Hand-over after the visit to the home-appliance brand, which will sell the product under its own name and have us make it.

They want a robot vacuum and mop for flats with mixed hard floor and short rugs. Buyers are out all day, and expect floors cleaned in orderly rows, also in the dark, with walls up to 7 m away. Volume is 100,000 a year.

**Size and mass:** it must pass under furniture 110 mm off the floor and between chair legs 390 mm apart, and weigh no more than 3.2 kg dry.

**Work:**
- 14.4 V, 45 W in use, 50 minutes on a charge
- at least 0.25 m/s
- 2,000 Pa of suction
- 350 ml of dust and 170 ml of water
- square door sills of 8 mm
- no falls down stairs
- no dripping on parquet while parked

**Handling:** dust and water come out without turning the robot over. Owners clear hair from the moving parts by hand. The brand wants a calm top that wipes clean, with few joints.

**Dock:** it must use the brand's present dock. The robot drives in nose first and finds an infrared beacon. Two sprung pins, 68 mm apart and 55 mm behind the nose, give 19 V.

**Standards:** IEC 60335-2-2, including finger access with the dust container out. Any laser must be class 1 to IEC 60825-1.

**Price:** 90 dollars ex works. They have cheaper offers without mapping, so there is no room above that.

**Our means:** our own toolroom, moulding presses, board line and assembly hall. Around us are the usual suppliers: die casters, press shops, turners, painters, extruders, rubber and foam converters, spring makers, platers, sheet-metal shops, and makers of motors, cells, sensors and harnesses.

---

**What the brief asks in numbers**

1. **Loads.** I plan for 2.7 kg, or 26.5 N. If a rug drags with a quarter of the weight, the drive needs 6.6 N. At 0.29 m/s the robot carries ½ × 2.7 × 0.29² = 0.11 J into whatever it hits. The worst steady push on any outer part is the whole weight times a friction of one, about 27 N.

**Seeing the room under a 110 mm limit**

2. **Laser, not camera.** A camera would keep the robot at the 80 mm of its top plate, but it fails in the dark. A spinning laser scanner needs a turret, and 98 mm still fits. I buy a triangulating scanner with an 8 m range, because the price leaves no room for a time-of-flight unit.

3. **Turret near the middle.** The scanner's base hangs down to 58 mm. Further back it would cut into the dust bin, whose top is at 63. Over the roller it is free, as the roller frame reaches 49 when fully raised.

4. **Guard.** Three posts carry a roof over the scanner. The front post is slim for the view ahead; the rear two are broad and take the knocks.

**Dust and water in one tail**

5. **Stacked, not side by side.** The bin holds about 135 × 34 × 98 mm = 450 ml, less 60 for the filter and its frame: 390 ml. Taking 170 ml of water from that space would leave 220 ml for dust. So the tank lies flat under a raised rear floor. Its 149 cm² by 13 mm, up to the sunk filler, give about 195 ml.

6. **Rear drawer, not top hatch.** A hatch needs a hinge and a long seam in the top that the brand wants calm. The bin slides out behind, and the tank slides out under it when two tabs are pinched.

7. **Pump, not wick.** A wick goes on wetting the parquet when parked. A peristaltic pump gives 5 ml a minute through a check valve. The tank floats in its rails, so its weight presses the cloth.

**Driving over an 8 mm sill**

8. **Belly and wheels.** The belly stands at 10 mm and the wheels are 70 mm across. With fixed wheels, a front caster on an 8 mm sill and the mop's rear edge on the floor would lift the tyres by up to 8 × 171/293 = 4.7 mm. So each wheel swings on an arm and can drop 27 mm. An 8.1 N spring on a 40 mm horn presses the tyre down with 8.1 × 40/59 = 5.5 N.

9. **Gearbox as arm.** The motor's axis is the pivot, so its leads only twist. The ratio is 4 × 3.83 × 3.69 = 56.6, which turns 4,600 rpm into 81. In two equal stages, a last wheel of 98 teeth in module 0.8 would be 78 mm across, larger than the tyre.

10. **Torque.** The 3 W motor gives 6.2 mN m, or 0.35 N m at the wheel before losses. I rate it at 0.2 N m: 5.7 N a wheel, 11.4 N in all, against 6.6 needed. At a 0.7 N m peak the last gear mesh carries 0.7/0.0192 = 36 N.

11. **Bearings.** The hub wraps round a 688 ball bearing, so the wheel's middle overhangs the bearing's by only 3.5 mm. The shaft's far end needs just a plain bore in the cover, which saves a second ball bearing.

**Picking up dirt**

12. **Floating roller.** A roller 158 mm long has two blades and two bristle strips. It rides on glides that set a 1 mm bite, in a frame that sinks 2.7 and rises 5 mm. Three skids lift the frame over edges. A soft EPDM bellows joins it to the bin.

13. **Roller drive.** A 10 W motor gives 10.6 mN m at 9,000 rpm. Through 7.5:1 that is 0.08 N m at 1,200 rpm before losses, against 0.05 needed. A 6801 bearing carries the driven end and a 623 the other.

14. **Side brush.** Its tips pass the body by 1 mm at the side and 3 at the nose. A 1 W motor through 42.9:1 gives 0.05 N m before losses, against 0.03. A screwed hub would need a screwdriver before hair could be cleared, so two barbed prongs on the shaft snap through the hub's floor. Each takes about 5 N to bend by 0.25 mm; over barbs of 45 degrees the hub comes off with about 2 × 5 × 1.9 = 19 N. Two small slides in the shaft's mould form the barbs.

15. **Suction.** I buy a 28 W blower rated at 2,200 Pa. A ring on spokes in its inlet leaves no opening that passes a 7.5 mm ball, so a finger stays off its blades with the bin removed. Bars in the throat would catch hair, yet a child's finger fits its 11.7 mm mouth and can reach the roller about 40 mm in. So a tongue on the bin's door presses a microswitch, which breaks the roller motor's supply when the bin is drawn. The tongue enters a hood by a 5 mm slot. A 7.5 mm ball dips 3.75 − √(3.75² − 2.5²) = 1.0 mm into that, and the free lever lies 1.9 mm in.

**Walls, stairs and the dock**

16. **Bumper.** It covers the front half, moves 3.5 mm back and 2.4 to each side, and works two microswitches turned 35 degrees. V slots centre it.

17. **Stairs.** The front pair of four cliff sensors looks down 29 mm ahead of the caster's contact. Stopping there takes 0.29²/(2 × 0.029) = 1.5 m/s², or 4 N, before any sensing delay: each 10 ms costs another 3 mm.

18. **Dock.** Stainless plates 14 mm wide lie at the pins' places. Beacon receivers sit behind an infrared-passing polycarbonate panel in the bumper.

**Power and leads**

19. **Pack.** Four 18650 cells of 3.2 Ah hold 46 Wh. They plug onto blades behind the caster, keyed by a rib. The main board lies above.

20. **Leads.** Flat cables run to the wheels, scanner, fan, keys and sensors. Three forks hold leads clear of the roller module. Hanging loops let the upper shell be lifted before it is unplugged. Hoses are 2 × 4 mm.

**Making 100,000 a year at this price**

- **Housings:** ABS, injection moulded, walls mostly 2 mm. Snap windows and pegs get faces leaning 3.5 degrees where the mould's halves shut, which avoids many slides. Bin and tank are clear, so their contents show once they are drawn out.
- **Arms and gear covers:** glass-filled nylon, which holds the shaft distances under load.
- **Gears:** nylon runs against acetal in every mesh but the side brush's middle one, which is acetal on acetal.
- **Roller core, blades and scraper:** extruded and cut, as their sections are constant.
- **Gaskets, felt and cloth:** cut with steel-rule dies.
- **Turret cap and charging plates:** stamped. **Caster stem:** cold headed.
- **Shared parts:** one pinion serves both wheels and the side brush; one small spring serves the bumper twice and the bin latch once. The drives are brushed motors; only the fan is brushless.

**Assembly and service**

1. Fit caster, charging plates, switch, battery socket, water fittings, speaker and cliff sensors to the chassis.
2. Lower in the wheel drives, close their housings and hook the springs.
3. Add roller module, brush drive, fan with duct, pump and boards.
4. Fit the bumper strip and its springs.
5. Screw on the finished upper shell with eight screws from below, then the bumper.
6. Add battery, roller guard and side brush from below, and the bin and the tank from behind. With the bin in first, the free lever of its switch would land on the tongue as the shell comes down.

The roller guard unclips, and the caster wheel and the side brush pull off. The pack is behind a door with two screws.

**Check against the brief**

| Target | Verdict |
|---|---|
| Under 110 mm | Met: 98 |
| Between legs 390 mm apart | Met: about 351 over the brush tips |
| 3.2 kg | To be tested: 2.7 is an estimate |
| 14.4 V, 45 W | Voltage met. Power missed at full load: motor, pump and scanner ratings add up to 46.9 W, before the brushed motors' losses and the boards' own draw. The controller must throttle the fan; how far, with 2,000 Pa kept, has to be worked out |
| 50 minutes | To be tested: 46 Wh/45 W = 61 minutes, if the draw is held to 45 W |
| 0.25 m/s | Met: 0.29 at rated speed |
| 2,000 Pa | To be tested: 2,200 at the blower, less leaks and what throttling costs |
| 350 ml dust, 170 ml water | Met: about 390 and 195 |
| 8 mm sill | Missed as drawn: the caster, the side brush's arms and the wheel springs have still to be worked out (see below) |
| Short rugs | Open: the motors give 11.4 N against 6.6, but the tyres' grip has to be tested, and the damp cloth can't lift. It needs a lift, or a map that keeps the robot off rugs while the tank is in |
| Dark rooms, 7 m | To be tested: the scanner's 8 m is a catalogue range, and dark walls return less light. Orderly rows depend on software not shown here |
| Stairs; no dripping | To be tested |
| Emptying upright; calm top | Met: both containers leave from behind, and the top has no hatch |
| Dock | Places met: plates 68 apart, 55.5 behind the nose. Finding the beacon, and the pins' reach to 9.6 mm above the floor, to be tested on the brand's dock |
| Hair | To be tested: guard, roller, caster wheel and side brush come out by hand, the brush with about 19 N; its grip has to be tested on rugs, and so has clearing the screwed-on drive wheels |
| Standards | To be tested, finger access included: with the bin out, a switch that a 7.5 mm ball can't press keeps the roller off; laser class to be certified by its supplier |
| 90 dollars | Not costed: parts, tools and labour must be priced before release |
| 100,000 a year | Not shown: mould cavities and press hours have to be worked out |

**Weak spots, all still open**

- At an 8 mm square edge the 13 mm radius caster wheel needs a push of 2.4 times its load. The side brush's hub hangs 2.6 mm off the floor and may touch the sill too. The roller's frame rises only 5 mm and the tank 0.5, so on a narrow sill they must lift the body as well, which leaves the tyres little more than their springs' 5.5 N. The caster needs a larger wheel on a shorter trail, as its well can grow only upward between the pack and the charging plates; the hub needs soft arms and a bevel that reaches above the sill's edge, and the tyres stronger springs. All are to be sized from the load on each wheel.
- The bumper springs take only about 0.01 J of the 0.11 J at full speed. So the controller slows the robot to 0.08 m/s for walls it sees, where it carries ½ × 2.7 × 0.08² = 0.009 J. It will hit glass harder, so the bumper's stops need soft buffers, sized for the 0.1 J left over.
- The guard's posts hide about 8 degrees ahead and 17 at each rear side. The mapping must fill these gaps as the robot turns.
- No cliff sensor looks behind, so the robot may back up only over floor that it has just crossed. The controller must enforce this, or a rear pair be added.

The model that follows doesn't have the changes for sills or the bumper's buffers yet. All of them must be drawn and tested before its release, and the open throat probed with the power on.

design.py (build123d, millimetres) builds the pieces and their assembly, and ends with product, the parts list, where each made piece names the folder of its shop programs. Its other words: bodies: what moves as one, the first standing still; joins: how the copies of a body hold; joints: a tree, each at 0 in the pose drawn; stops: copies that meet at the end of a range; couples: gears, screws, belts and cables; followers: pushed along until they touch; rolls: how it runs on the floor; springs: their two ends; cables: drawn only; order: each copy with the way it comes from, and how far; show: about six seconds of the product at work; along: threaded on before the wire is fixed; bends: pressed aside as the other moves; yearly: how many are made in a year; spec: the ratings, loads, sizes and flows of such a product; drives: what moves each axis. Part 1 of 4:

FILE: design.py
"""Robot vacuum and mop with a central laser turret. The nose points to -y; the robot's own left is +x."""

from functools import cache
from math import acos, asin, atan2, cos, degrees, hypot, pi, radians, sin, tan

from build123d import *


SIDES = (1, -1)  # left, right
HANDS = [(1, "left", 1), (2, "right", -1)]  # the number of a copy, its hand and its side
WALL, DRAFT, STEEP = 2, 1, 0.6  # STEEP: the draft of tall ribs, posts and deep cores
SHUT_OFF = 3.5  # the lean of faces on which a mould's halves shut
WALL_R, RIB_R = WALL / 2, 0.6  # inside corners between walls, and at the roots of ribs and bosses
GATE_ROOM = 0.6  # left free beside the vestige of a gate
PILOT, CLEAR, BOSS = 2.3, 3.2, 5.8  # for thread-forming screws 2.9
SMALL_PILOT, SMALL_CLEAR, SMALL_BOSS = 1.75, 2.4, 4.4  # for thread-forming screws 2.2

# Skin
BODY_R, TOP = 175, 80
CREASE_R, CREASE_Z, LEAN = 170, 64, 0.085  # the side wall leans out below its crease
DECK = TOP - 2  # the face that the top plate lies on
CEILING = DECK - WALL
PLATE_REAR_R, PLATE_FRONT_R, PLATE_BEVEL = 158, 147, (0.8, 75)  # the bevel of its front edge: height and angle
NOTCH_Y, NOTCH_SLOPE = 1, 0.42  # the rear shell's end faces
SHELF_R, SHELF_Z = 156.5, 73.2  # under the bumper's top
SHELF_TAB_R, SHELF_TAB_W, SHELF_TAB_ANGLES = 158.5, 16, (15, 58)  # from the nose: the bumper slides on these, between its bosses
U_Y, U_INNER, U_OUTER, U_TAPER, U_LINE, U_DEPTH = 29.5, 49.5, 59.5, (-89, -109), 1.8, 0.6
TURRET = (0, -16.5)
CAP_R, CAP_T, CAP_TOP, COLLAR_R, COLLAR_TOP, COLLAR_NOTCH = 36, 0.6, 98, 38, 83, 3
GUARD_POST_R, GUARD_POST_ANGLES = 33.2, (270, 25.5, 34.5, 145.5, 154.5)  # the screws of its three posts
KEY_Y, KEY_L, KEY_W, KEY_R, KEY_GAP, KEY_TRAVEL, KEY_FLOAT = -108, 45, 17, 7, 0.5, 0.3, 0.4
KEY_X = KEY_L / 4
PINHOLE_Y, PINHOLE_D = -92, 1.5
BUMPER_INNER_R, BUMPER_END_Y, BUMPER_END_SLOPE = 156, -6, 0.66
BUMPER_TRAVEL, BUMPER_SWAY = 3.5, 2.4  # backward and to each side
STRIP_Z, SEAM_Z = 17.5, 23
WINDOW_X, WINDOW_FOOT, WINDOW_TOP, RECESS_X, RECESS_Z, RECESS_DEPTH = 63, SEAM_Z + 0.2, 62, 36, (29, 58), 3
PANE_SEAM_W, PANE_SEAM_DEPTH = 0.8, 0.5

# Chassis
FLOOR, FLOOR_R, NOSE_R = 10, 150, 168.4
FLOOR_TOP = FLOOR + WALL
LEDGE = 22  # top of the rim, and underside of the raised rear floor
BAY_Z, STEP_Y = LEDGE + WALL, 76
TOWER_TOP = 64
FRONT_TOWERS = [(s * x, y) for x, y in ((36, -138), (78, -72)) for s in SIDES]
REAR_TOWERS = [(s * x, y) for x, y in ((124, 88), (86, 126)) for s in SIDES]
PLATE_SCREWS = [(104, -86), (-104, -86), (118, 70), (-118, 70), (0, 140), (0, -136)]
PLATE_BOSS_Z = 71.4
BUMPER_POSTS = [(s * x, y) for x, y in ((77, -144), (161, -23)) for s in SIDES]
POST_D, POST_TOP, POST_VEE = 9.8, 58, 35
SPRING_D, SPRING_WIRE, SPRING_L, SPRING_Z = 6, 0.45, 20, 27  # bumper and latch springs
PEG = 2.8  # square, in each end of a bumper spring
SPRING_X, SPRING_Y = BUMPER_POSTS[2][0], BUMPER_POSTS[2][1] + POST_D / 2
BATTERY_Y, BATTERY_Z, BATTERY_L, BATTERY_W, BATTERY_ROOF = -82.5, 13.3, 80, 37.5, 53  # four 18650 cells, two by two, and 13 for plug and protection board
BLADE_X, BLADES, BLADE_SOCKET = 34, [(0, 2.5 * k) for k in range(-2, 3)], (8, 16)  # the pack plugs into the roof of its well, beyond the ends of its cells
BATTERY_KEY = 2.4  # a rib in the well, so that the pack goes in one way round only
DOOR_SCREWS = [(s * 49.5, BATTERY_Y - 10) for s in SIDES]
DOOR_SEAT_Z, DOOR_GATE = 12.6, (0, BATTERY_Y + BATTERY_W / 2 + 3)
CLIFF_R, CLIFF_ANGLES = 156, (14, 52)  # from the nose: the front pair sees a stair 29 ahead of the caster, the outer pair runs ahead of the tyres' outer edges
CLIFF_SCREW, CLIFF_Z = 13, 29.5
LENS_Z, LENS_L, LENS_W, LENS_BORE, LENS_CELL, LENS_WEDGE = 20.5, 6, 6.6, 4.3, 3.7, 17
LENS_TOP = CLIFF_Z - 0.2  # the board seats on the cell, not on the lens
CONTACTS = [(s * 34, -119.5) for s in SIDES]
CONTACT_W, CONTACT_L, CONTACT_T, CONTACT_TAB, CONTACT_H = 14, 15, 0.4, 5, 7
CONTACT_BARB = [(0, 0.8), (0.12, 0.8), (0, 1.9)]  # it bites into the floor: how far it stands out, at which height
SPEAKER, SPEAKER_D, SPEAKER_H, SPEAKER_TAGS = (78, -102), 28, 6, [(2.5, -8.5), (-2.5, -7)]
ROCKER, ROCKER_WELL, ROCKER_Z, ROCKER_TAG_Z = (86, 31), (24, 18), 17, 17.1  # sunk, so that the rocker stays 1.9 above the belly
FORKS = [((36, -46.5), 0, 4.2, 68), ((68.5, 24), 90, 4.2, 56), ((-62, -50), 0, 5.4, 69)]  # they hold leads clear of the roller module: place, turn, the slot's width and its sill
VENT_YS, VENT_W, VENT_TOP = [46.9 + 7.3 * k for k in range(4)], 5, 50

# Boards
BOARD_T, THIN_BOARD_T = 1.6, 1.2
MAIN_Y, MAIN_Z, MAIN_L, MAIN_W, MAIN_CORNER = -99, 57, 142, 64, 20
MAIN_HOLES = [(s * x, y) for x, y in ((38.5, 0.5), (15, -26)) for s in SIDES]
KEY_BOARD_Z, KEY_BOARD_BOX, KEY_BOARD_HOLES = 69.5, (-37, 37, -9, 21), [(s * 31, 0) for s in SIDES]
SOCKET_H, SOCKET_X, SOCKET_Y = 6, MAIN_L / 2 - 4.2, MAIN_W / 2 - 4  # upright sockets along the main board's edges
POWER_Y, POWER_PITCH, POWER_H = MAIN_W / 2 - 8.8, 3.96, 4  # two JST VH sockets, lying at its rear edge
SOCKETS = {
    **{name: (x, SOCKET_Y) for name, x in (("fan", -55), ("laser motor", -41), ("laser", -28), ("bin", 36), ("roller", 47), ("pump", 57))},
    **{name: (x, -SOCKET_Y) for name, x in (("right front cliff", -45), ("infrared", -26), ("keys", 23), ("charging", 34.5), ("left front cliff", 45))},
    **{f"{hand} {name}": (s * SOCKET_X, y) for _, hand, s in HANDS for name, y in (("drop", 27), ("wheel", 15), ("side cliff", 2))},
    **{f"{hand} bump": (s * 56.5, -18.5) for _, hand, s in HANDS},
    "speaker": (SOCKET_X, -7), "side brush": (-SOCKET_X, -7), "battery": (2, POWER_Y), "power switch": (22, POWER_Y),
}
KEY_SOCKET, KEY_LED, IR_SOCKET = (SOCKETS["keys"][0], -5.5), (0, PINHOLE_Y - KEY_Y), (0, 4)
IR_Y, IR_Z, IR_L, IR_W, IR_HOLES = -149.5, 44, 58, 16, [(s * 13, 3) for s in SIDES]

# Microswitch KW12
SWITCH_T, SWITCH_HOLES, SWITCH_HINGE = 6.4, [(-4.75, 2.5), (4.75, 2.5)], (-8, 11.5)
SWITCH_TAGS, SWITCH_TAG_L = (-8, 0, 8), 3.5
LEVER_L, LEVER_T, LEVER_FREE, LEVER_PRESSED = 18, 0.4, 20, 4
DROP_TURN, DROP_DWELL = 20, 6  # turned, so that the lever's tip rides on the horn's side over a sill, and is let go only when the wheel hangs
BUMP_Z, BUMP_TURN, BUMP_LEVER, BUMP_TOUCH = 66.8, 35, 14, 16.5  # turned, to feel a knock from ahead or from its own side
TONGUE, TONGUE_W, TONGUE_END, TONGUE_HOOD = (7, 59), 3, 39, 51  # on the bin's door: through a slot in a hood it presses the switch that lets the roller run

# Motors: each can's diameter and length, and its solder tags
WHEEL_CAN, ROLLER_CAN, BRUSH_CAN, LASER_CAN = (24.4, 30.8), (27.7, 38), (24.4, 18.5), (24.4, 12.5)
TAG_IN, TAG_L = 3, 2.5
SHAFT_FLAT, PINION_W = 0.5, 5

# Caster
CASTER_Y, CASTER_R, CASTER_W, CASTER_TRAIL, CASTER_WELL_R, CASTER_ROOF, CASTER_SOCKET = -130, 13, 16, 8, 23.5, 34, 43
FORK_Z, STEM_D, AXLE_D = 28, 4, 3

# Wheel modules. A stage is (module, pinion's teeth, wheel's teeth); pinions are shifted out and wheels in.
SHIFT = 0.3
WHEEL_STAGES = [(0.5, 12, 48), (0.7, 12, 46), (0.8, 13, 48)]
WHEEL_AXLES = [sum(m * (a + b) / 2 for m, a, b in WHEEL_STAGES[:k]) for k in range(4)]
ARM_L = WHEEL_AXLES[-1]
WHEEL_R, WHEEL_W, WHEEL_X, RIM_R = 35, 18, 115, 31
ARM_X, ARM_T, ARM_NOSE_R, ARM_TAIL_R, ARM_DROP = 125, 14, 15.5, 23.5, 26
PIVOT_Z = 27
ARM_ANGLE = degrees(asin((WHEEL_R - PIVOT_Z) / ARM_L))
PIVOT_Y = -ARM_L * cos(radians(ARM_ANGLE))
ARM_SCREWS = [(-10.5, 0), (ARM_L + 19, 16), (ARM_L + 19, -16)]
JOURNAL_D, TRUNNION_D, WHEEL_PIN_D, PIN_SLOT = 28.4, 4, 2.5, 0.6
GEAR_FOOT, SECOND_STEP, IDLER_STEP = 2.8, 8.4, 8.2  # a cluster gear's lower face, 0.8 clear of the case round its thrust pad; where two of them step from pinion to wheel
BEARING_Z, HUB_Z, STUB_END = -9, -15, ARM_T + 1.7  # along the arm's own z: the bearing's far face, and the shaft's two ends
HORN_FRONT, HORN_NOTCH, HORN_BACK, HORN_T, HORN_SPRING = -7.8, -3.3, -0.3, 4, 40  # from the pivot
HORN_X = ARM_X + ARM_T - HORN_T / 2
WELL_IN, WELL_STEP, WELL_OUT, WELL_FRONT, WELL_REAR, WELL_WALL = 102, 128, 146, -77.5, 39.5, 2.4
HOOD_LOW, HOOD_MID, HOOD_TOP = 52, WHEEL_R + ARM_TAIL_R + WALL, 73.5
HUMP_X, HUMP_CROWN = 126.9, 19  # the hump over the tyre: its outer side, and half the length of its top
HOUSING_SCREWS, HOUSING_EAR = [(136, 35), (150.5, -38), (113, -82)], 3
WHEEL_SPRING_D, WHEEL_SPRING_WIRE, WHEEL_SPRING_L = 7, 0.8, 85  # inside its hooks: from the floor of the horn's notch to the back of the housing's post
ANCHOR_Y, ANCHOR_L, ANCHOR_BARB = PIVOT_Y + HORN_NOTCH + WHEEL_SPRING_L, 4, 2
ANCHOR_RIB_L, ANCHOR_RIB_H = 18, 1.5  # short and low: the spring dips toward the roof as the wheel drops
MOTOR_HOLES = 17  # 370 motor: two M3

# Roller module. Its pieces are drawn about the roller's axis.
ROLLER_Y, ROLLER_Z, ROLLER_R, CORE_R, CORE_BORE = -14, 19, 20, 10, 6  # on its glides, the blades and bristles are bent 1 by the floor
ROLLER_FROM, ROLLER_TO = -88, 70
FRAME_FROM, FRAME_TO, TROUGH_R, FRAME_RIM = -97, 81, 21.5, -13.5
FLOAT_Y, FLOAT_Z, FLOAT_X, FLOAT_ARM_T, FLOAT_PIN_D = -66, 19, 51, 3, 5
FLOAT_DROP, FLOAT_ANGLE = 3, 5.5  # the roller sinks 2.7 and rises 5
SADDLE_X, SADDLE_T, SADDLE_L = FLOAT_X + FLOAT_ARM_T + 0.4, 3, 12
ROLLER_WELL, GEAR_BAY, ROLLER_WELL_WALL = (-39.3, 12.2), (-46.8, 6), 1.8  # front and rear
FLOAT_CAP_Z, FLOAT_CAP_T, FLOAT_CAP_REACH = FLOAT_Z + FLOAT_PIN_D / 2 + 0.2, 3, 15
FLOAT_SCREW_X = FLOAT_X + 14
ROLLER_STAGES, ROLLER_LINE = [(0.6, 12, 54), (0.8, 18, 30)], 115
GEAR_CASE_T, GEAR_CASE_SCREWS, GEAR_COVER_SCREW = 13.5, [(14, 23), (-25.5, -9.5)], (-1, 45)
SMALL_MOTOR_HOLES = 16  # 385, 310 and 300 motors
GUARD_LATCHES, LATCH_W, LATCH_LEDGE = [(-30, -1), (30, -1), (-66, 1), (73, 1)], 10, -3
SKID_XS, SKID_W = (-75, 0, 68), 3
SKID_RAMP = [(-27.5, FRAME_RIM - WALL), (-38, FLOOR + 1 - ROLLER_Z)]  # it runs ahead of the guard's clips and the gear case, and its nose stays above the belly when the frame hangs
GLIDE_XS = (ROLLER_FROM - 5.5, ROLLER_TO + 6)
THROAT_X, THROAT_Z, THROAT_W, THROAT_H, THROAT_WALL = 30, 33.3, 60, 15.8, 1.3
SPIGOT_Z, SPIGOT_END, SPIGOT_BEAD = THROAT_Z - 1, 16, 1.2
FOLDS, FOLD_PITCH, FOLD_DEPTH = 3, 7, 4.5  # deep and soft, 40 Shore A, so that the frame floats by its own weight
BULKHEAD_Y, BULKHEAD_TOP, COLLAR_Y, COLLAR_RIM, THROAT_FLANGE = 38.9, THROAT_Z + 11, 42.1, 5.5, 2.5
COLLAR_SPAN, COLLAR_EAR = 40, 2.4
COLLAR_SCREWS = [(THROAT_X + s * COLLAR_SPAN, BULKHEAD_Y) for s in SIDES]

# Side brush. Its gearbox is drawn about the brush's axis.
BRUSH, BRUSH_R, BRUSH_ANGLE, BRUSH_ARMS = (-98, -100), 78, 135, (0, 180)  # the tips pass the body's side by 1 and its nose by 3
BRUSH_STAGE, BRUSH_LINES = (0.5, 12, 42), (48, -22, -67)
BRUSH_CASE_R, BRUSH_LID_Z, BRUSH_LEVEL, BRUSH_STEP, BRUSH_FACE = 13.8, 27.4, 14.6, 3.6, 3
BRUSH_SCREWS, BRUSH_EAR, BRUSH_SHAFT_END = [(3, -19.5), (37, 17)], 1.6, 5.6

# Air
FAN_X, FAN_Z, FAN_R, FAN_L, FAN_INLET = -46, 44, 29, 24, 26
FAN_GUARD_D, FAN_GUARD_BAR = 16, 1.2  # a ring on three spokes keeps a finger from the blades while the bin is out
FAN_SCREWS, FAN_EAR_Z, FAN_CAP = [(-11, 30), (-83, 30)], 60, 6
GASKET_T, GASKET_WEB, GASKET_GAP, BIN_SPARE = 4, 4, 3, 0.6  # soft PU foam, 10 kPa: squeezed 25% with the bin latched and 40% at its stops, by about 10 N
DUCT_TOP, DUCT_WALL, DUCT_SCREWS, FOAM_X, FOAM_T = 52, 1.6, [(-92, 54), (-130, 57.5)], -126, 10
BIN_FRONT, BIN_REAR, BIN_X, BIN_Z, BIN_H, BIN_WALL = 49, 150, 70, 43.8, 39, 1.8
FACE_LEAD, DOOR_LIP, BIN_KEY_X = 2.5, 5, 40
DOOR_SEAL_T, BIN_MOUTH = 2, BIN_FRONT + 1.3  # the door's seal, of the same foam, is squeezed 35% by the tub's mouth, with about 4 N
FAN_TO = BIN_FRONT - WALL - GASKET_GAP
FAN_FROM = FAN_TO - FAN_L
BAY_X, BIN_SCREWS = 74, [(s * 40, BIN_Z) for s in SIDES]
FILTER_X, FILTER_L, FILTER_H, FILTER_T, FILTER_Y = -35, 61, 30, 22, BIN_FRONT + 6
FLAP_PEGS = [(THROAT_X + s * 20, 46) for s in SIDES]
LATCH_Y, LATCH_T, LATCH_Z, LATCH_TRAVEL, CATCH_Y = 152.2, 2.4, 46.3, 3, 157.8
LATCH_END = 170.6  # its ledge reaches over the sill of the finger's window, which stops it

# Water
TANK_X, TANK_FRONT, TANK_R, TANK_Z, TANK_RIM, TANK_WALL = 98, 78, 169, 3, 19.7, 1.8
RAIL_X, RAIL_FROM, RAIL_TO, RAIL_MOUTH, RAIL_FLARE = 102, 82, 106, 6, 2.2
TAB_X, TAB_T, TAB_H, TAB_BARB = 103.2, 1.8, 8, 1  # a press tab at each side; x is its outer face
TAB_FROM, TAB_CATCH, TAB_TO = RAIL_TO + 0.5, 124, 138
FILL, FILL_D = (0, 146), 16
COUPLING_X, COUPLING_Y, COUPLING_Z, COUPLING_L, VALVE_D = 60, STEP_Y + 0.22, 14.5, 9, 6.4
NOZZLE, NOZZLE_Z, NOZZLE_L = (0, 69), 5, 10
VALVE_L, APRON_HEEL, APRON_TOP = 12, 64, FLOOR - 0.4
TANK_FACE = TANK_FRONT - 0.05  # over the apron the front wall is drafted the other way
VALVE_Y = TANK_FACE - 0.05
PUMP_PORTS, PUMP_END, PUMP_TAG = [(-5, -4), (5, -4)], 22, 4
PUMP, PUMP_SCREWS, PUMP_EAR_Z = (116, 57, 25), [(0, -13), (0, 13)], 19
CLOTH_T, TAPE_T, TAPES = 2, 1, [(s * 50, y) for y in (APRON_HEEL + 6, 130) for s in SIDES]

# Laser scanner
LASER_BASE_R, LASER_BASE_Z, LASER_SEAT_Z, LASER_HEAD_R, LASER_HEAD_TOP = 34, 58, 66, 29.5, 93.5
LASER_MOTOR_R, LASER_MOTOR_ANGLE, BELT_Z, BELT_D, BELT_R, PULLEY_R = 45, 225, 68.8, 1.5, 30, 4
LASER_SCREW_R, LASER_SCREW_ANGLES = 40, (45, 130, 180, 300)


# Sketch and feature helpers


def polar(r, angle, centre=(0, 0)):
    return centre[0] + r * cos(radians(angle)), centre[1] + r * sin(radians(angle))


def shifted(points, centre):
    return [(centre[0] + u, centre[1] + v) for u, v in points]


def skin_r(z):
    return CREASE_R + (CREASE_Z - z) * LEAN


def outline(*corners):
    """A polygon through (u, v) or (u, v, radius)."""
    area = sum(a[0] * b[1] - b[0] * a[1] for a, b in zip(corners, corners[1:] + corners[:1]))
    with BuildSketch() as sketch:
        Polygon(*[c[:2] for c in corners][:: 1 if area > 0 else -1], align=None)
        for u, v, radius in (c for c in corners if len(c) == 3):
            fillet(sketch.vertices().sort_by_distance((u, v, 0))[0], radius)
    return sketch.sketch


def rect(u0, u1, v0, v1, radius=0):
    with BuildSketch() as sketch, Locations(((u0 + u1) / 2, (v0 + v1) / 2)):
        if radius:
            RectangleRounded(abs(u1 - u0), abs(v1 - v0), radius)
        else:
            Rectangle(abs(u1 - u0), abs(v1 - v0))
    return sketch.sketch


def centred(length, width, radius=0, at=(0, 0)):
    return rect(at[0] - length / 2, at[0] + length / 2, at[1] - width / 2, at[1] + width / 2, radius)


def discs(d, *centres):
    with BuildSketch() as sketch, Locations(*(centres or [(0, 0)])):
        Circle(d / 2)
    return sketch.sketch


def together(sketches):
    first, *rest = sketches
    return first + rest if rest else first


def hull(*circles):
    """The taut outline round circles ((u, v), radius), listed anticlockwise."""
    pairs = list(zip(circles, circles[1:] + circles[:1]))
    normals = [degrees(atan2(b[1] - a[1], b[0] - a[0]) - acos((ra - rb) / hypot(b[0] - a[0], b[1] - a[1]))) for (a, ra), (b, rb) in pairs]
    with BuildSketch() as sketch:
        with BuildLine():
            for ((a, ra), (b, rb)), before, after in zip(pairs, normals[-1:] + normals[:-1], normals):
                CenterArc(a, ra, before, (after - before) % 360)
                Line(polar(ra, after, a), polar(rb, after, b))
        make_face()
    return sketch.sketch


def prism(sketch, start, end, draft=DRAFT, along="z", radius=0):
    """The sketch, true at start and drafted toward end, where its edge has the radius. It is drawn in (x, y), (x, z) or (y, z)."""
    plane, sign = {"x": (Plane.YZ, 1), "y": (Plane.XZ, -1), "z": (Plane.XY, 1)}[along]
    with BuildPart() as block:
        extrude(sketch, abs(end - start), dir=(0, 0, 1), taper=draft, clean=False)
        if radius:
            fillet(block.edges().group_by(Axis.Z)[-1], radius)
    solid = block.part if sign * (end - start) > 0 else block.part.mirror(Plane.XY)
    return plane.offset(sign * start).location * solid


def pad(sketch, start, end, draft=DRAFT, along="z", radius=0):
    add(prism(sketch, start, end, draft, along, radius))


def pocket(sketch, start, end, draft=DRAFT, along="z", radius=0):
    add(prism(sketch, start, end, draft, along, radius), mode=Mode.SUBTRACT)


def creases(solid, edges, turn=-1):
    """Those of the edges that are sharp inside corners of the solid; outside corners with turn=1."""
    sides = {edge: [] for edge in edges}
    for face in solid.faces():
        for edge in face.edges():
            if edge in sides:
                sides[edge].append((face.normal_at(edge @ 0.5), edge % 0.5))
    return ShapeList(edge for edge, faces in sides.items() if len(faces) == 2 and turn * faces[0][0].cross(faces[1][0]).dot(faces[0][1]) > 0.5)


def blend(builder, radius=RIB_R):
    """Rounds the inside corners that the last feature has left."""
    fillet(creases(builder.part, builder.edges(Select.LAST)), radius)


def rooted(sketch, floor, top, radius=RIB_R):
    """A steeply drafted wall that stands on a floor, with a radius all round its root."""
    with BuildPart() as wall:
        pad(offset(sketch, 2 * radius, mode=Mode.PRIVATE), floor - 1, floor, 0)
        pad(sketch, floor - 1, top, STEEP)
        fillet(creases(wall.part, wall.edges().filter_by_position(Axis.Z, floor - 0.01, floor + 0.01)), radius)
    return wall.part


def holes(d, centres, start, end, along="z"):
    pocket(discs(d, *centres), start, end, 0, along)


def lead_in(d, centres, mouth, way, size=0.4):
    """A chamfer at the mouth of upright bores that run on along way, 1 or -1."""
    add([Pos(*c, mouth) * turned((0, 0), (d / 2 + size, 0), (d / 2, way * size), (0, way * size)) for c in centres], mode=Mode.SUBTRACT)


def pilots(d, centres, mouth, bottom, along="z"):
    """Deep cored holes, drafted; d across at a depth of 4."""
    pocket(discs(d + 8 * tan(radians(STEEP)), *centres), mouth, bottom, STEEP, along)


def bosses(d, centres, root, tip, along="z"):
    """Round posts, d across at the tip."""
    pad(discs(d + 2 * abs(tip - root) * tan(radians(STEEP)), *centres), root, tip, STEEP, along)


def snap_taper(width, root, catch):
    """Bounds the sides of a snap arm and of the window under its barb; they lean for the mould's shut-off."""
    return prism(centred(width + 1.2, 20), root - WALL, catch + 4, SHUT_OFF)


def snap_arm(width, root, catch, thickness=1.4):
    """An arm that rises along z. Its barb points to -y and bears at catch, 0.3 out, with a ramp of 45 degrees that lets go under a hand's pull."""
    lean = (catch - 0.3 - root) * tan(radians(STEEP))
    side = outline((lean, root), (lean + thickness, root), (thickness - 0.2, catch + 3.5), (0.3, catch + 3.5), (-1, catch + 1.2), (-1, catch + 0.7), (0, catch - 0.3))
    return prism(side, -width, width, 0, "x") & snap_taper(width, root, catch)


def barb_window(width, root, catch):
    """The room under a snap arm's barb, which the core reaches through the wall."""
    foot = root - WALL
    lean, spread = (catch - 0.3 - foot) * tan(radians(STEEP)), (catch + 0.7 - foot) * tan(radians(SHUT_OFF))
    side = outline((lean, foot), (0, catch - 0.3), (-1, catch + 0.7), (-1 - spread, foot))
    return prism(side, -width, width, 0, "x") & snap_taper(width, root, catch)


def turned(*corners):
    """A solid of revolution about z through (r, z) or (r, z, radius)."""
    with BuildPart() as solid:
        revolve(Plane.XZ * outline(*corners), Axis.Z)
    return solid.part


def cone(inset, low, high):
    """What lies further in than inset under the leaning side wall."""
    return turned((0, low), (skin_r(low) - inset, low), (skin_r(high) - inset, high), (0, high))


def teeth(module, count, shift):
    """Involute spur teeth, 20 degrees, thinned for backlash; the first points along +x."""
    pressure = radians(20)
    pitch = module * count / 2
    base, root, tip = pitch * cos(pressure), pitch + module * (shift - 1.25), pitch + module * (shift + (0.9 if shift > 0 else 1))
    involute = lambda a: tan(a) - a
    half = lambda r: degrees((pi / 2 + 2 * shift * tan(pressure) - 0.09) / count + involute(pressure) - involute(acos(min(base / r, 1))))
    low, step = max(base, root), 360 / count
    flank = (low, low + 0.45 * (tip - low), tip)
    edges = []
    for at in (k * step for k in range(count)):
        for s in SIDES:
            edges.append(Edge.make_three_point_arc(*[polar(r, at + s * half(r)) for r in flank]))
            if root < low:
                edges.append(Edge.make_line(polar(root, at + s * half(low)), polar(low, at + s * half(low))))
        edges.append(Edge.make_line(polar(tip, at - half(tip)), polar(tip, at + half(tip))))
        edges.append(Edge.make_line(polar(root, at + half(low)), polar(root, at + step - half(low))))
    with BuildSketch() as sketch:
        make_face(edges)
    return sketch.sketch


def pinion_teeth(stage):
    return teeth(stage[0], stage[1], SHIFT)


def wheel_teeth(stage):
    return teeth(stage[0], stage[2], -SHIFT)


def centres(stage):
    return stage[0] * (stage[1] + stage[2]) / 2


def phases(stages, lines, start=0):
    """The angle of each gear of a train, from the output back to the motor; lines run from each wheel to its pinion."""
    angles = [start]
    for (_, small, large), line in zip(stages[::-1], lines):
        angles.append(line + 180 + (180 - (angles[-1] - line) * large) / small)
    return angles


def flats(d, across):
    return discs(d) & centred(across, 2 * d)


def d_shaft(d):
    return discs(d) & rect(-d, d / 2 - SHAFT_FLAT, -d, d)


def copies(name, *numbers):
    """The names of copies: copies("Pin", 1, 2), or copies("Pin", *range(1, 5))."""
    return [f"{name}-{n}" for n in numbers]


GUARD_POSTS = [polar(GUARD_POST_R, a) for a in GUARD_POST_ANGLES]
LASER_SCREWS = [polar(LASER_SCREW_R, a) for a in LASER_SCREW_ANGLES]
LASER_MOTOR = polar(LASER_MOTOR_R, LASER_MOTOR_ANGLE)
LASER_MOTOR_SCREWS = [polar(s * SMALL_MOTOR_HOLES / 2, LASER_MOTOR_ANGLE + 90, LASER_MOTOR) for s in SIDES]
ROLLER_IDLER = polar(centres(ROLLER_STAGES[1]), ROLLER_LINE)
ROLLER_MOTOR = polar(centres(ROLLER_STAGES[0]), ROLLER_LINE, ROLLER_IDLER)
ROLLER_MOTOR_SCREWS = [polar(s * SMALL_MOTOR_HOLES / 2, ROLLER_LINE + 90, ROLLER_MOTOR) for s in SIDES]
BRUSH_SECOND = polar(centres(BRUSH_STAGE), BRUSH_LINES[0])
BRUSH_FIRST = polar(centres(BRUSH_STAGE), BRUSH_LINES[1], BRUSH_SECOND)
BRUSH_MOTOR = polar(centres(BRUSH_STAGE), BRUSH_LINES[2], BRUSH_FIRST)
BRUSH_MOTOR_SCREWS = [polar(s * SMALL_MOTOR_HOLES / 2, BRUSH_LINES[2] + 90, BRUSH_MOTOR) for s in SIDES]
CLIFFS = [(*polar(CLIFF_R, s * a - 90), 90 - s * (90 - a)) for a in CLIFF_ANGLES for s in SIDES]  # x, y, and the way to the screw
CLIFF_SCREWS = [polar(CLIFF_SCREW, a, (x, y)) for x, y, a in CLIFFS]
CLIFF_CELLS = [Location(polar(LENS_CELL, a + half, (x, y)), a + half) for x, y, a in CLIFFS for half in (0, 180)]
BUMP_POST = polar((BOSS + LEVER_T - 0.14) / 2, BUMP_LEVER + 90, polar(BUMP_TOUCH, BUMP_LEVER, SWITCH_HINGE))  # as the switch sees it
BUMP_SWITCHES = [Plane((*post, BUMP_Z), polar(-1, 90 - s * (90 - BUMP_TURN)), (0, 0, s)).location * Pos(*BUMP_POST).inverse() for s, post in zip(SIDES, BUMPER_POSTS)]
BUMP_SCREWS = [tuple((place * Pos(*hole)).position)[:2] for place in BUMP_SWITCHES for hole in SWITCH_HOLES]
LEVER_TIP = polar(LEVER_T / 2, LEVER_PRESSED + 90, polar(LEVER_L, LEVER_PRESSED, SWITCH_HINGE))  # as the switch sees it
DROP_TOUCH = [(s * (HORN_X - HORN_T / 2), PIVOT_Y + HORN_FRONT + DROP_DWELL, HOOD_LOW + SWITCH_T / 2) for s in SIDES]
DROP_SWITCHES = [Plane(touch, polar(1, s * DROP_TURN - 90), (0, 0, s)).location * Pos(*LEVER_TIP).inverse() for s, touch in zip(SIDES, DROP_TOUCH)]
DROP_SCREWS = [tuple((DROP_SWITCHES[0] * Pos(*hole)).position)[:2] for hole in SWITCH_HOLES]
BIN_SWITCH = Plane((TONGUE[0] - 1, TONGUE_END, TONGUE[1]), (-1, 0, 0), (0, 0, -1)).location * Pos(*LEVER_TIP).inverse()
BIN_SWITCH_SCREWS = [tuple((BIN_SWITCH * Pos(*hole)).position)[:2] for hole in SWITCH_HOLES]


# The skin


def rear_half(inset=0):
    """Plan of all that lies behind the notches."""
    y, far = NOTCH_Y + inset, NOTCH_Y + inset + 53 * NOTCH_SLOPE
    return outline((-200, far), (-PLATE_FRONT_R, y), (PLATE_FRONT_R, y), (200, far), (200, 200), (-200, 200))


def front_half():
    """Plan of all that lies ahead of the bumper's ends."""
    near, far = BUMPER_END_Y - 16 * BUMPER_END_SLOPE, BUMPER_END_Y + 44 * BUMPER_END_SLOPE
    return outline((-200, -200), (200, -200), (200, far), (140, near), (-140, near), (-200, far))


def plate_plan(grow=0):
    return (discs(2 * (PLATE_REAR_R + grow)) & rear_half(2.6 - grow)) + discs(2 * (PLATE_FRONT_R + grow))


def make_top_plate():
    stripe = [(U_INNER, U_Y), (U_INNER, -PLATE_FRONT_R), (U_INNER + U_LINE, -PLATE_FRONT_R), (U_INNER + U_LINE, U_TAPER[1]), (U_OUTER, U_TAPER[0]), (U_OUTER, U_Y)]
    bow = (discs(2 * U_OUTER, (0, U_Y)) - discs(2 * U_INNER, (0, U_Y))) & rect(-100, 100, U_Y, 100)
    with BuildPart() as plate:
        pad(discs(2 * PLATE_FRONT_R) + rear_half(2.6), TOP - PLATE_BEVEL[0], TOP, PLATE_BEVEL[1])
        pad(plate_plan(), DECK, TOP - PLATE_BEVEL[0], 0)
        add(turned((0, DECK), (PLATE_REAR_R, DECK), (PLATE_REAR_R, TOP - 0.6), (PLATE_REAR_R - 0.6, TOP), (0, TOP)), mode=Mode.INTERSECT)
        pocket(bow + [outline(*[(s * x, y) for x, y in stripe]) for s in SIDES], TOP, TOP - U_DEPTH, 0)  # the polished U, in shallow relief
        holes(2 * COLLAR_R + 0.8, [TURRET], DECK, TOP)
        lead_in(2 * COLLAR_R + 0.8, [TURRET], DECK, 1)
        pocket(centred(KEY_L + KEY_GAP, KEY_W + KEY_GAP, KEY_R, (0, KEY_Y)), DECK, TOP, 0)
        pocket(centred(KEY_L + KEY_GAP + 0.6, KEY_W + KEY_GAP + 0.6, KEY_R + 0.3, (0, KEY_Y)), TOP, TOP - 0.4, 45)
        holes(PINHOLE_D, [(0, PINHOLE_Y)], DECK, TOP)
        bosses(5.4, PLATE_SCREWS, DECK, PLATE_BOSS_Z)
        holes(PILOT, PLATE_SCREWS, PLATE_BOSS_Z, DECK + 0.4)
    return plate.part


def shelf_cone():
    """The room under the front shelf; the parting steps down its side."""
    return turned((0, LEDGE), (SHELF_R + (SHELF_Z - LEDGE) * tan(radians(SHUT_OFF)), LEDGE), (SHELF_R, SHELF_Z), (0, SHELF_Z))


def shell_envelope():
    rear = turned((0, LEDGE), (skin_r(LEDGE), LEDGE), (CREASE_R, CREASE_Z, 4), (164.5, TOP - 0.7, 2.5), (0, TOP - 0.7))
    front = turned((0, SHELF_Z), (SHELF_R, SHELF_Z), (SHELF_R, SHELF_Z + WALL), (152.5, SHELF_Z + WALL, RIB_R), (152.3, 76.8), (149.5, TOP - 0.7, 2), (0, TOP - 0.7))
    under_shelf = prism(rear_half(-1.2), SHELF_Z, LEDGE, STEEP) & shelf_cone()  # drafted for the core
    return (rear & prism(rear_half(-0.6), LEDGE, TOP, STEEP)) + front + under_shelf


def shell_openings():
    """The bin's doorway and the exhaust slots, all open at the wall's lower edge."""
    doorway = prism(centred(2 * BAY_X + 0.9, 50, 0, (0, 165)), LEDGE, CREASE_Z, STEEP)
    return [doorway, prism(together([centred(30, VENT_W, 0, (-165, y)) for y in VENT_YS]), LEDGE, VENT_TOP)]


def make_upper_shell():
    towers = FRONT_TOWERS + REAR_TOWERS
    key_screws, laser_screws = shifted(KEY_BOARD_HOLES, (0, KEY_Y)), shifted(LASER_SCREWS, TURRET)
    tab = rect(-SHELF_TAB_W / 2, SHELF_TAB_W / 2, -BODY_R, WALL - SHELF_R) & discs(2 * SHELF_TAB_R)
    with BuildPart() as shell:
        add(shell_envelope())
        pad(together([tab.rotate(Axis.Z, s * a) for a in SHELF_TAB_ANGLES for s in SIDES]), SHELF_Z, SHELF_Z + WALL, 0)
        blend(shell, WALL_R)
        room = turned((0, LEDGE), (skin_r(LEDGE) - WALL, LEDGE), (CREASE_R - WALL, CREASE_Z - 0.4), (163.4, CEILING + 0.8, WALL_R), (159.5, CEILING + 0.8), (158, CEILING), (0, CEILING))
        room = (room & prism(rear_half(WALL - 0.6), LEDGE, CEILING + 1, STEEP)).solid()
        add(room.fillet(WALL_R, [e for e in creases(room, room.edges(), 1) if LEDGE + 1 < e.center().Z < CREASE_Z - 1]), mode=Mode.SUBTRACT)
        add(turned((0, LEDGE), (150.9, LEDGE), (150.3, CEILING - 1, WALL_R), (149, CEILING, WALL_R), (0, CEILING)), mode=Mode.SUBTRACT)
        add(shell_openings(), mode=Mode.SUBTRACT)
        pocket(plate_plan(0.3) + centred(9, 2 * GATE_ROOM, 0, (0, PLATE_REAR_R)), DECK, TOP, 0)  # with room for the plate's gate
        # Turret collar
        add(Pos(*TURRET) * turned((CAP_R - 0.2, DECK), (COLLAR_R, DECK), (COLLAR_R - 0.1, COLLAR_TOP, 1), (CAP_R - 0.1, COLLAR_TOP, 0.5)))
        blend(shell)
        pocket(centred(COLLAR_NOTCH, 6, 0, (0, TURRET[1] - COLLAR_R)), COLLAR_TOP, TOP)
        holes(2 * LASER_HEAD_R + 2, [TURRET], CEILING, DECK)
        holes(SMALL_CLEAR, shifted(GUARD_POSTS, TURRET), CEILING, DECK)
        # Under the top plate
        pocket(centred(KEY_L + 4.4, KEY_W + 4.4, 4, (0, KEY_Y)), CEILING, DECK, 0)
        holes(4, [(0, PINHOLE_Y)], CEILING, DECK)
        bosses(9.2, PLATE_SCREWS, CEILING, PLATE_BOSS_Z - 1.6)
        blend(shell)
        pocket(discs(6.2, *PLATE_SCREWS), DECK, PLATE_BOSS_Z, radius=0.25)
        holes(CLEAR, PLATE_SCREWS, PLATE_BOSS_Z - 2, DECK)
        for places, tip in ((towers, TOWER_TOP), (laser_screws, LASER_SEAT_Z), (key_screws, KEY_BOARD_Z + BOARD_T)):
            bosses(BOSS, places, CEILING, tip)
            blend(shell)
            pilots(PILOT, places, tip, DECK)
        bosses(SMALL_BOSS, BUMP_SCREWS, CEILING + 0.5, BUMP_Z + SWITCH_T / 2)
        holes(SMALL_PILOT, BUMP_SCREWS, BUMP_Z, CEILING + 1.1)
        # The bin's switch, and the hood that keeps fingers off its lever; the slot is open below, so that it needs no slide in the mould
        bosses(SMALL_BOSS, BIN_SWITCH_SCREWS, CEILING + 0.5, TONGUE[1] + SWITCH_T / 2)
        holes(SMALL_PILOT, BIN_SWITCH_SCREWS, TONGUE[1], TONGUE[1] + 10.3)
        near, far = TONGUE[0] - 5.7, TONGUE[0] + 22
        pad(outline((near, 33), (near + 1.7, 33), (near + 1.7, 44.3), (far - 1.7, 44.3), (far - 1.7, 33), (far, 33), (far, 46), (near, 46)), CEILING, TONGUE_HOOD, STEEP)
        pocket(centred(TONGUE_W + 2, 6, 0, (TONGUE[0], 45)), TONGUE_HOOD, TONGUE[1] + 4, STEEP)
        # Ribs that keep the bin down, and the catch of its latch
        pad(together([rect(s * 50 - 0.8, s * 50 + 0.8, BIN_FRONT + 2, BIN_REAR - 2, 0.7) for s in SIDES]), CEILING, CREASE_Z, STEEP)
        blend(shell)
        pad(rect(-12, 12, CATCH_Y - 0.1, CATCH_Y + 2), CEILING + 0.9, CREASE_Z, STEEP)
        gusset = outline((CATCH_Y + 1, CREASE_Z), (CREASE_R - 1.5, CREASE_Z), (163.9, CEILING + 0.9), (CATCH_Y + 1, CEILING + 0.9))
        add([prism(gusset, -10, 10, 0, "x") & prism(centred(1.4, 30, 0, (s * 5.5, CATCH_Y)), CEILING + 0.9, CREASE_Z, STEEP) for s in SIDES])
    return shell.part


def make_turret_guard():
    top = CAP_TOP - CAP_T
    with BuildPart() as guard:
        add(turned((0, top - WALL), (CAP_R - 1.6, top - WALL), (CAP_R - 1.5, top - 3), (CAP_R, top - 3), (CAP_R - 0.06, top + 0.3), (CAP_R - 0.5, top + 0.3), (CAP_R - 0.5, top), (0, top)))
        bosses(4.2, GUARD_POSTS[:1], top - WALL, DECK)
        pad(together([hull((a, 2.3), (b, 2.3)) for a, b in (GUARD_POSTS[1:3], GUARD_POSTS[3:])]), top - WALL, DECK, STEEP)  # broad, on two screws each, for a knock from ahead
        pilots(SMALL_PILOT, GUARD_POSTS, DECK, top - WALL - 3)
    return guard.part


def make_turret_cap():
    with BuildPart() as cap:
        pad(discs(2 * CAP_R - 1.3), 0, CAP_T, 0)
    return cap.part


def make_key():
    """About its switch's axis, z = 0 under the top plate. Its flange stays clear of the plate, so that the switch isn't held pressed."""
    inner, outer, half = KEY_GAP - KEY_X, KEY_X - KEY_GAP / 2, (KEY_W - KEY_GAP) / 2
    plan = lambda g: outline((inner + max(-g, 0), -half - g), (outer + g, -half - g, KEY_R + g), (outer + g, half + g, KEY_R + g), (inner + max(-g, 0), half + g))
    with BuildPart() as key:
        pad(plan(0), -KEY_FLOAT, TOP - DECK + 0.2, 0)
        fillet(key.edges().group_by(Axis.Z)[-1], 0.4)
        pad(plan(1.4), -KEY_FLOAT, -KEY_FLOAT - 1.2, 0)
        pocket(plan(-1.5), -KEY_FLOAT - 1.2, 0.4, 0)
        pad(discs(5.8), 0.4, -2.4, 0)
        holes(3.45, [(0, 0)], -2.4, -0.4)  # presses on the 3.5 stem of a 6 x 6 tact switch
    return key.part


def bumper_envelope():
    return turned((0, SEAM_Z), (skin_r(SEAM_Z), SEAM_Z), (CREASE_R, CREASE_Z, 3), (164, DECK, 2.5), (0, DECK)) & prism(front_half(), SEAM_Z, DECK, STEEP)


def window_notch():
    return prism(centred(2 * WINDOW_X + 0.8, 60, 0, (0, -BODY_R)), SEAM_Z, WINDOW_TOP, STEEP)


BUMPER_UNDER = SHELF_Z + WALL + 0.3


def bumper_room():
    return turned((0, SEAM_Z), (skin_r(SEAM_Z) - WALL, SEAM_Z), (CREASE_R - WALL, CREASE_Z - 0.4), (162.9, BUMPER_UNDER, WALL_R), (BUMPER_INNER_R, BUMPER_UNDER), (BUMPER_INNER_R, DECK), (0, DECK))


def make_bumper():
    with BuildPart() as bumper:
        add(bumper_envelope())
        add([bumper_room(), window_notch()], mode=Mode.SUBTRACT)
        add(prism(discs(BOSS, *BUMPER_POSTS), BUMPER_UNDER + 0.5, POST_TOP, STEEP) & bumper_envelope())
        pilots(PILOT, BUMPER_POSTS, POST_TOP, POST_TOP + 13.5)
    return bumper.part


def recess(grow):
    """The window's sunk field: it follows the wall, and runs out flat at each end."""
    low, high = RECESS_Z[0] - grow, RECESS_Z[1] + grow
    depth = lambda z: grow - ((skin_r(z) - RECESS_DEPTH) ** 2 - RECESS_X**2) ** 0.5
    wedge = outline((depth(low), low + 0.5), (depth(high), high - 0.5), (-185, high + 1), (-185, low - 1))
    return prism(wedge, -WINDOW_X, WINDOW_X, 0, "x") - cone(RECESS_DEPTH + grow, 0, TOP)


def make_window():
    lap = 5
    sides = outline((-WINDOW_X - 0.25, WINDOW_FOOT), (WINDOW_X + 0.25, WINDOW_FOOT), (WINDOW_X - 0.15, WINDOW_TOP - 0.15), (-WINDOW_X + 0.15, WINDOW_TOP - 0.15))
    with BuildPart() as window:
        add(prism(sides, -150, -180, 0, "y") & cone(0, 0, TOP) - cone(WALL + 0.05, 0, TOP))
        flanges = together([rect(s * (WINDOW_X - 1.5), s * (WINDOW_X + lap), WINDOW_FOOT, WINDOW_TOP - 0.15) for s in SIDES])
        add(prism(flanges, -150, -180, 0, "y") & cone(WALL + 0.05, 0, TOP) - cone(WALL + 1.5, 0, TOP))
        add(recess(WALL) & cone(1, 0, TOP))
        add(recess(0), mode=Mode.SUBTRACT)
        pane = lambda inset: rect(inset - RECESS_X, RECESS_X - inset, RECESS_Z[0] + 1 + inset, RECESS_Z[1] - 1 - inset)
        add(prism(pane(0) - pane(PANE_SEAM_W), -150, -180, 0, "y") - cone(RECESS_DEPTH + PANE_SEAM_DEPTH, 0, TOP), mode=Mode.SUBTRACT)
    return window.part


def under_peg(side, seat, way, foot):
    """The room under a spring's peg, which points from its seat along way. It spreads downward, so that the mould's halves shut on leaning faces."""
    top = SPRING_Z - PEG / 2
    spread = (top - foot) * tan(radians(SHUT_OFF))
    return prism(rect(side * SPRING_X - PEG / 2 - spread, side * SPRING_X + PEG / 2 + spread, seat - 2 * way, seat + way * (PEG + spread)), foot, top, SHUT_OFF) & prism(rect(-BODY_R, BODY_R, seat, seat + way * SPRING_L), 0, TOP, 0)


def make_bumper_strip():
    flange = LEDGE - WALL - 0.4
    with BuildPart() as strip:
        add(turned((164, STRIP_Z), (BODY_R, STRIP_Z, 1), (BODY_R - 0.1, SEAM_Z, 1), (172.4, SEAM_Z), (172.3, flange), (164, flange)) & prism(front_half(), STRIP_Z, SEAM_Z, STEEP))
        # Hollow posts: they carry the bumper and run in the chassis's slots
        pad(discs(POST_D, *BUMPER_POSTS), STRIP_Z, POST_TOP, STEEP)
        for s in SIDES:
            pad(rect(s * SPRING_X - 3.4, s * SPRING_X + 3.4, SPRING_Y - 1.8, SPRING_Y), STRIP_Z, SPRING_Z + 4, STEEP)
            add(under_peg(s, SPRING_Y, -1, STRIP_Z) & prism(rect(-BODY_R, BODY_R, SPRING_Y - 1, SPRING_Y), 0, TOP, 0))
            pad(rect(s * SPRING_X - PEG / 2, s * SPRING_X + PEG / 2, SPRING_Y - 1, SPRING_Y + PEG), SPRING_Z - PEG / 2, SPRING_Z + PEG / 2, 0)
        pocket(discs(7, *BUMPER_POSTS), STRIP_Z, POST_TOP - WALL, STEEP)
        holes(CLEAR, BUMPER_POSTS, POST_TOP - WALL, POST_TOP)
    return strip.part


# The chassis and what is let into it


def well_plan(side=1, inset=0):
    """Plan of a wheel's well."""
    x0, x1, x2 = WELL_IN + inset, WELL_STEP - inset, WELL_OUT - inset
    corners = [(x0, WELL_FRONT + inset, 4), (x2, WELL_FRONT + inset, 6), (x2, 30 - inset, 4), (x1, 30 - inset, 2), (x1, WELL_REAR - inset, 3), (x0, WELL_REAR - inset, 4)]
    return outline(*[(side * x, y, max(r - inset, 1.5) if k != 3 else r + inset) for k, (x, y, r) in enumerate(corners)])


def saddles(side):
    """The seats of an arm's journal and trunnion, split between chassis and housing."""
    pivot = (PIVOT_Y, PIVOT_Z)
    return [prism(discs(JOURNAL_D + 0.4, pivot), side * (WELL_IN - 2), side * (WELL_IN + 5), 0, "x"), prism(discs(TRUNNION_D + 0.2, pivot), side * (WELL_OUT - 5), side * (WELL_OUT + 2), 0, "x")]


def post_slot(x, y):
    """The springs press a rear post into this V, which centres the bumper. A knock from the side drives the post up a flank."""
    r = POST_D / 2 + 0.08
    half, apex, back = r + BUMPER_SWAY, y - r / cos(radians(POST_VEE)), y + r + BUMPER_TRAVEL + 0.04
    shoulder = apex + half * tan(radians(POST_VEE))
    return outline((x, apex, 3), (x + half, shoulder, 1), (x + half, back, 1), (x - half, back, 1), (x - half, shoulder, 1))


def battery_key(grow):
    return centred(BATTERY_KEY + 2 * grow, 2 * (BATTERY_KEY + grow), 1, (BLADE_X, BATTERY_W / 2 + 0.6))


def wheel_well(side):
    return prism(well_plan(side, WELL_WALL - 0.25), FLOOR - 1, PIVOT_Z, STEEP)


def battery_well():
    room = prism(centred(BATTERY_L + 1.2, BATTERY_W + 1.2, 2), FLOOR, BATTERY_ROOF - WALL, STEEP, radius=WALL_R)
    return Pos(0, BATTERY_Y) * (room - prism(battery_key(0.4), BATTERY_ROOF, FLOOR, STEEP))


def post_slots():
    """The slots of the bumper's posts."""
    half = POST_D / 2 + BUMPER_SWAY + 0.3
    slots = [rect(x - half, x + half, y - 20, y + POST_D / 2 + BUMPER_TRAVEL + 0.3, 4.5) for x, y in BUMPER_POSTS[:2]] + [post_slot(*post) for post in BUMPER_POSTS[2:]]
    return [prism(slot, FLOOR, LEDGE, STEEP) for slot in slots]


def roller_well(grow, left, right):
    """Plan of the well round the roller module, with bays for its gear case and for the guard's clips and skids."""
    bays = [(FRAME_FROM - 20, FRAME_TO + 1, *ROLLER_WELL), (SKID_XS[-1] - 2.5, FRAME_TO + 40, *GEAR_BAY)]
    bays += [(x - 2.5, x + 2.5, ROLLER_Y + SKID_RAMP[1][0] - 1.3, ROLLER_Y) for x in SKID_XS]
    bays += [(x - LATCH_W / 2 - 2.8, x + LATCH_W / 2 + 2.8, *sorted((ROLLER_Y, ROLLER_Y + s * (LEDGE_Y + 4.4)))) for x, s in GUARD_LATCHES]
    return together([rect(x0 - grow, x1 + grow, y0 - grow, y1 + grow) for x0, x1, y0, y1 in bays]) & rect(right, left, -100, 100)


def lens_body(grow=0):
    """A cliff lens in its cell: round at the corners away from the septum, so that it goes in one way round only."""
    plan = lambda u, v: outline((-u, -v), (u, -v, u - 0.6), (u, v, u - 0.6), (-u, v))
    with BuildPart() as body:
        loft([Plane.XY.offset(z) * plan(LENS_L / 2 + grow - inset, LENS_W / 2 + grow - inset) for z, inset in ((LENS_Z, 0.1), (CLIFF_Z, 0))], ruled=True)
    return body.part


def door_plan(grow=0):
    return centred(BATTERY_L + 7 + 2 * grow, BATTERY_W + 6 + 2 * grow, 3 + grow, (0, BATTERY_Y)) + centred(2 * DOOR_SCREWS[0][0] + 11 + 2 * grow, 11 + 2 * grow, 5 + grow, (0, DOOR_SCREWS[0][1]))


def rail_side(z):
    """All that lies over a face of a rail's lip, which dips at its mouth to catch a tank that is held low."""
    return outline((RAIL_FROM - 1, z), (RAIL_TO - RAIL_MOUTH, z), (RAIL_TO + RAIL_MOUTH, z - 2 * RAIL_FLARE), (RAIL_TO + RAIL_MOUTH, BAY_Z), (RAIL_FROM - 1, BAY_Z))


def rail_windows():
    """The room over the rails' lips; it leans on the three sides where the mould's halves shut."""
    plan = together([rect(s * (RAIL_X - 3.7), s * (RAIL_X + 3), RAIL_FROM - 0.6, RAIL_TO + 0.6) for s in SIDES])
    between = prism(centred(2 * RAIL_X + 0.1, 2 * BODY_R), BAY_Z, FLOOR, STEEP)
    return prism(plan, BAY_Z, FLOOR, SHUT_OFF) & between & prism(rail_side(TANK_RIM - 0.3), -BODY_R, BODY_R, 0, "x")


def peg_windows():
    return [under_peg(s, SPRING_Y + SPRING_L, -1, FLOOR) for s in SIDES]


def chassis_dish(*radius):
    """The room over the floor and its sloping edge."""
    return turned((0, FLOOR_TOP), (FLOOR_R - 0.8, FLOOR_TOP, *radius), (FLOOR_R + 9.2, LEDGE), (0, LEDGE))
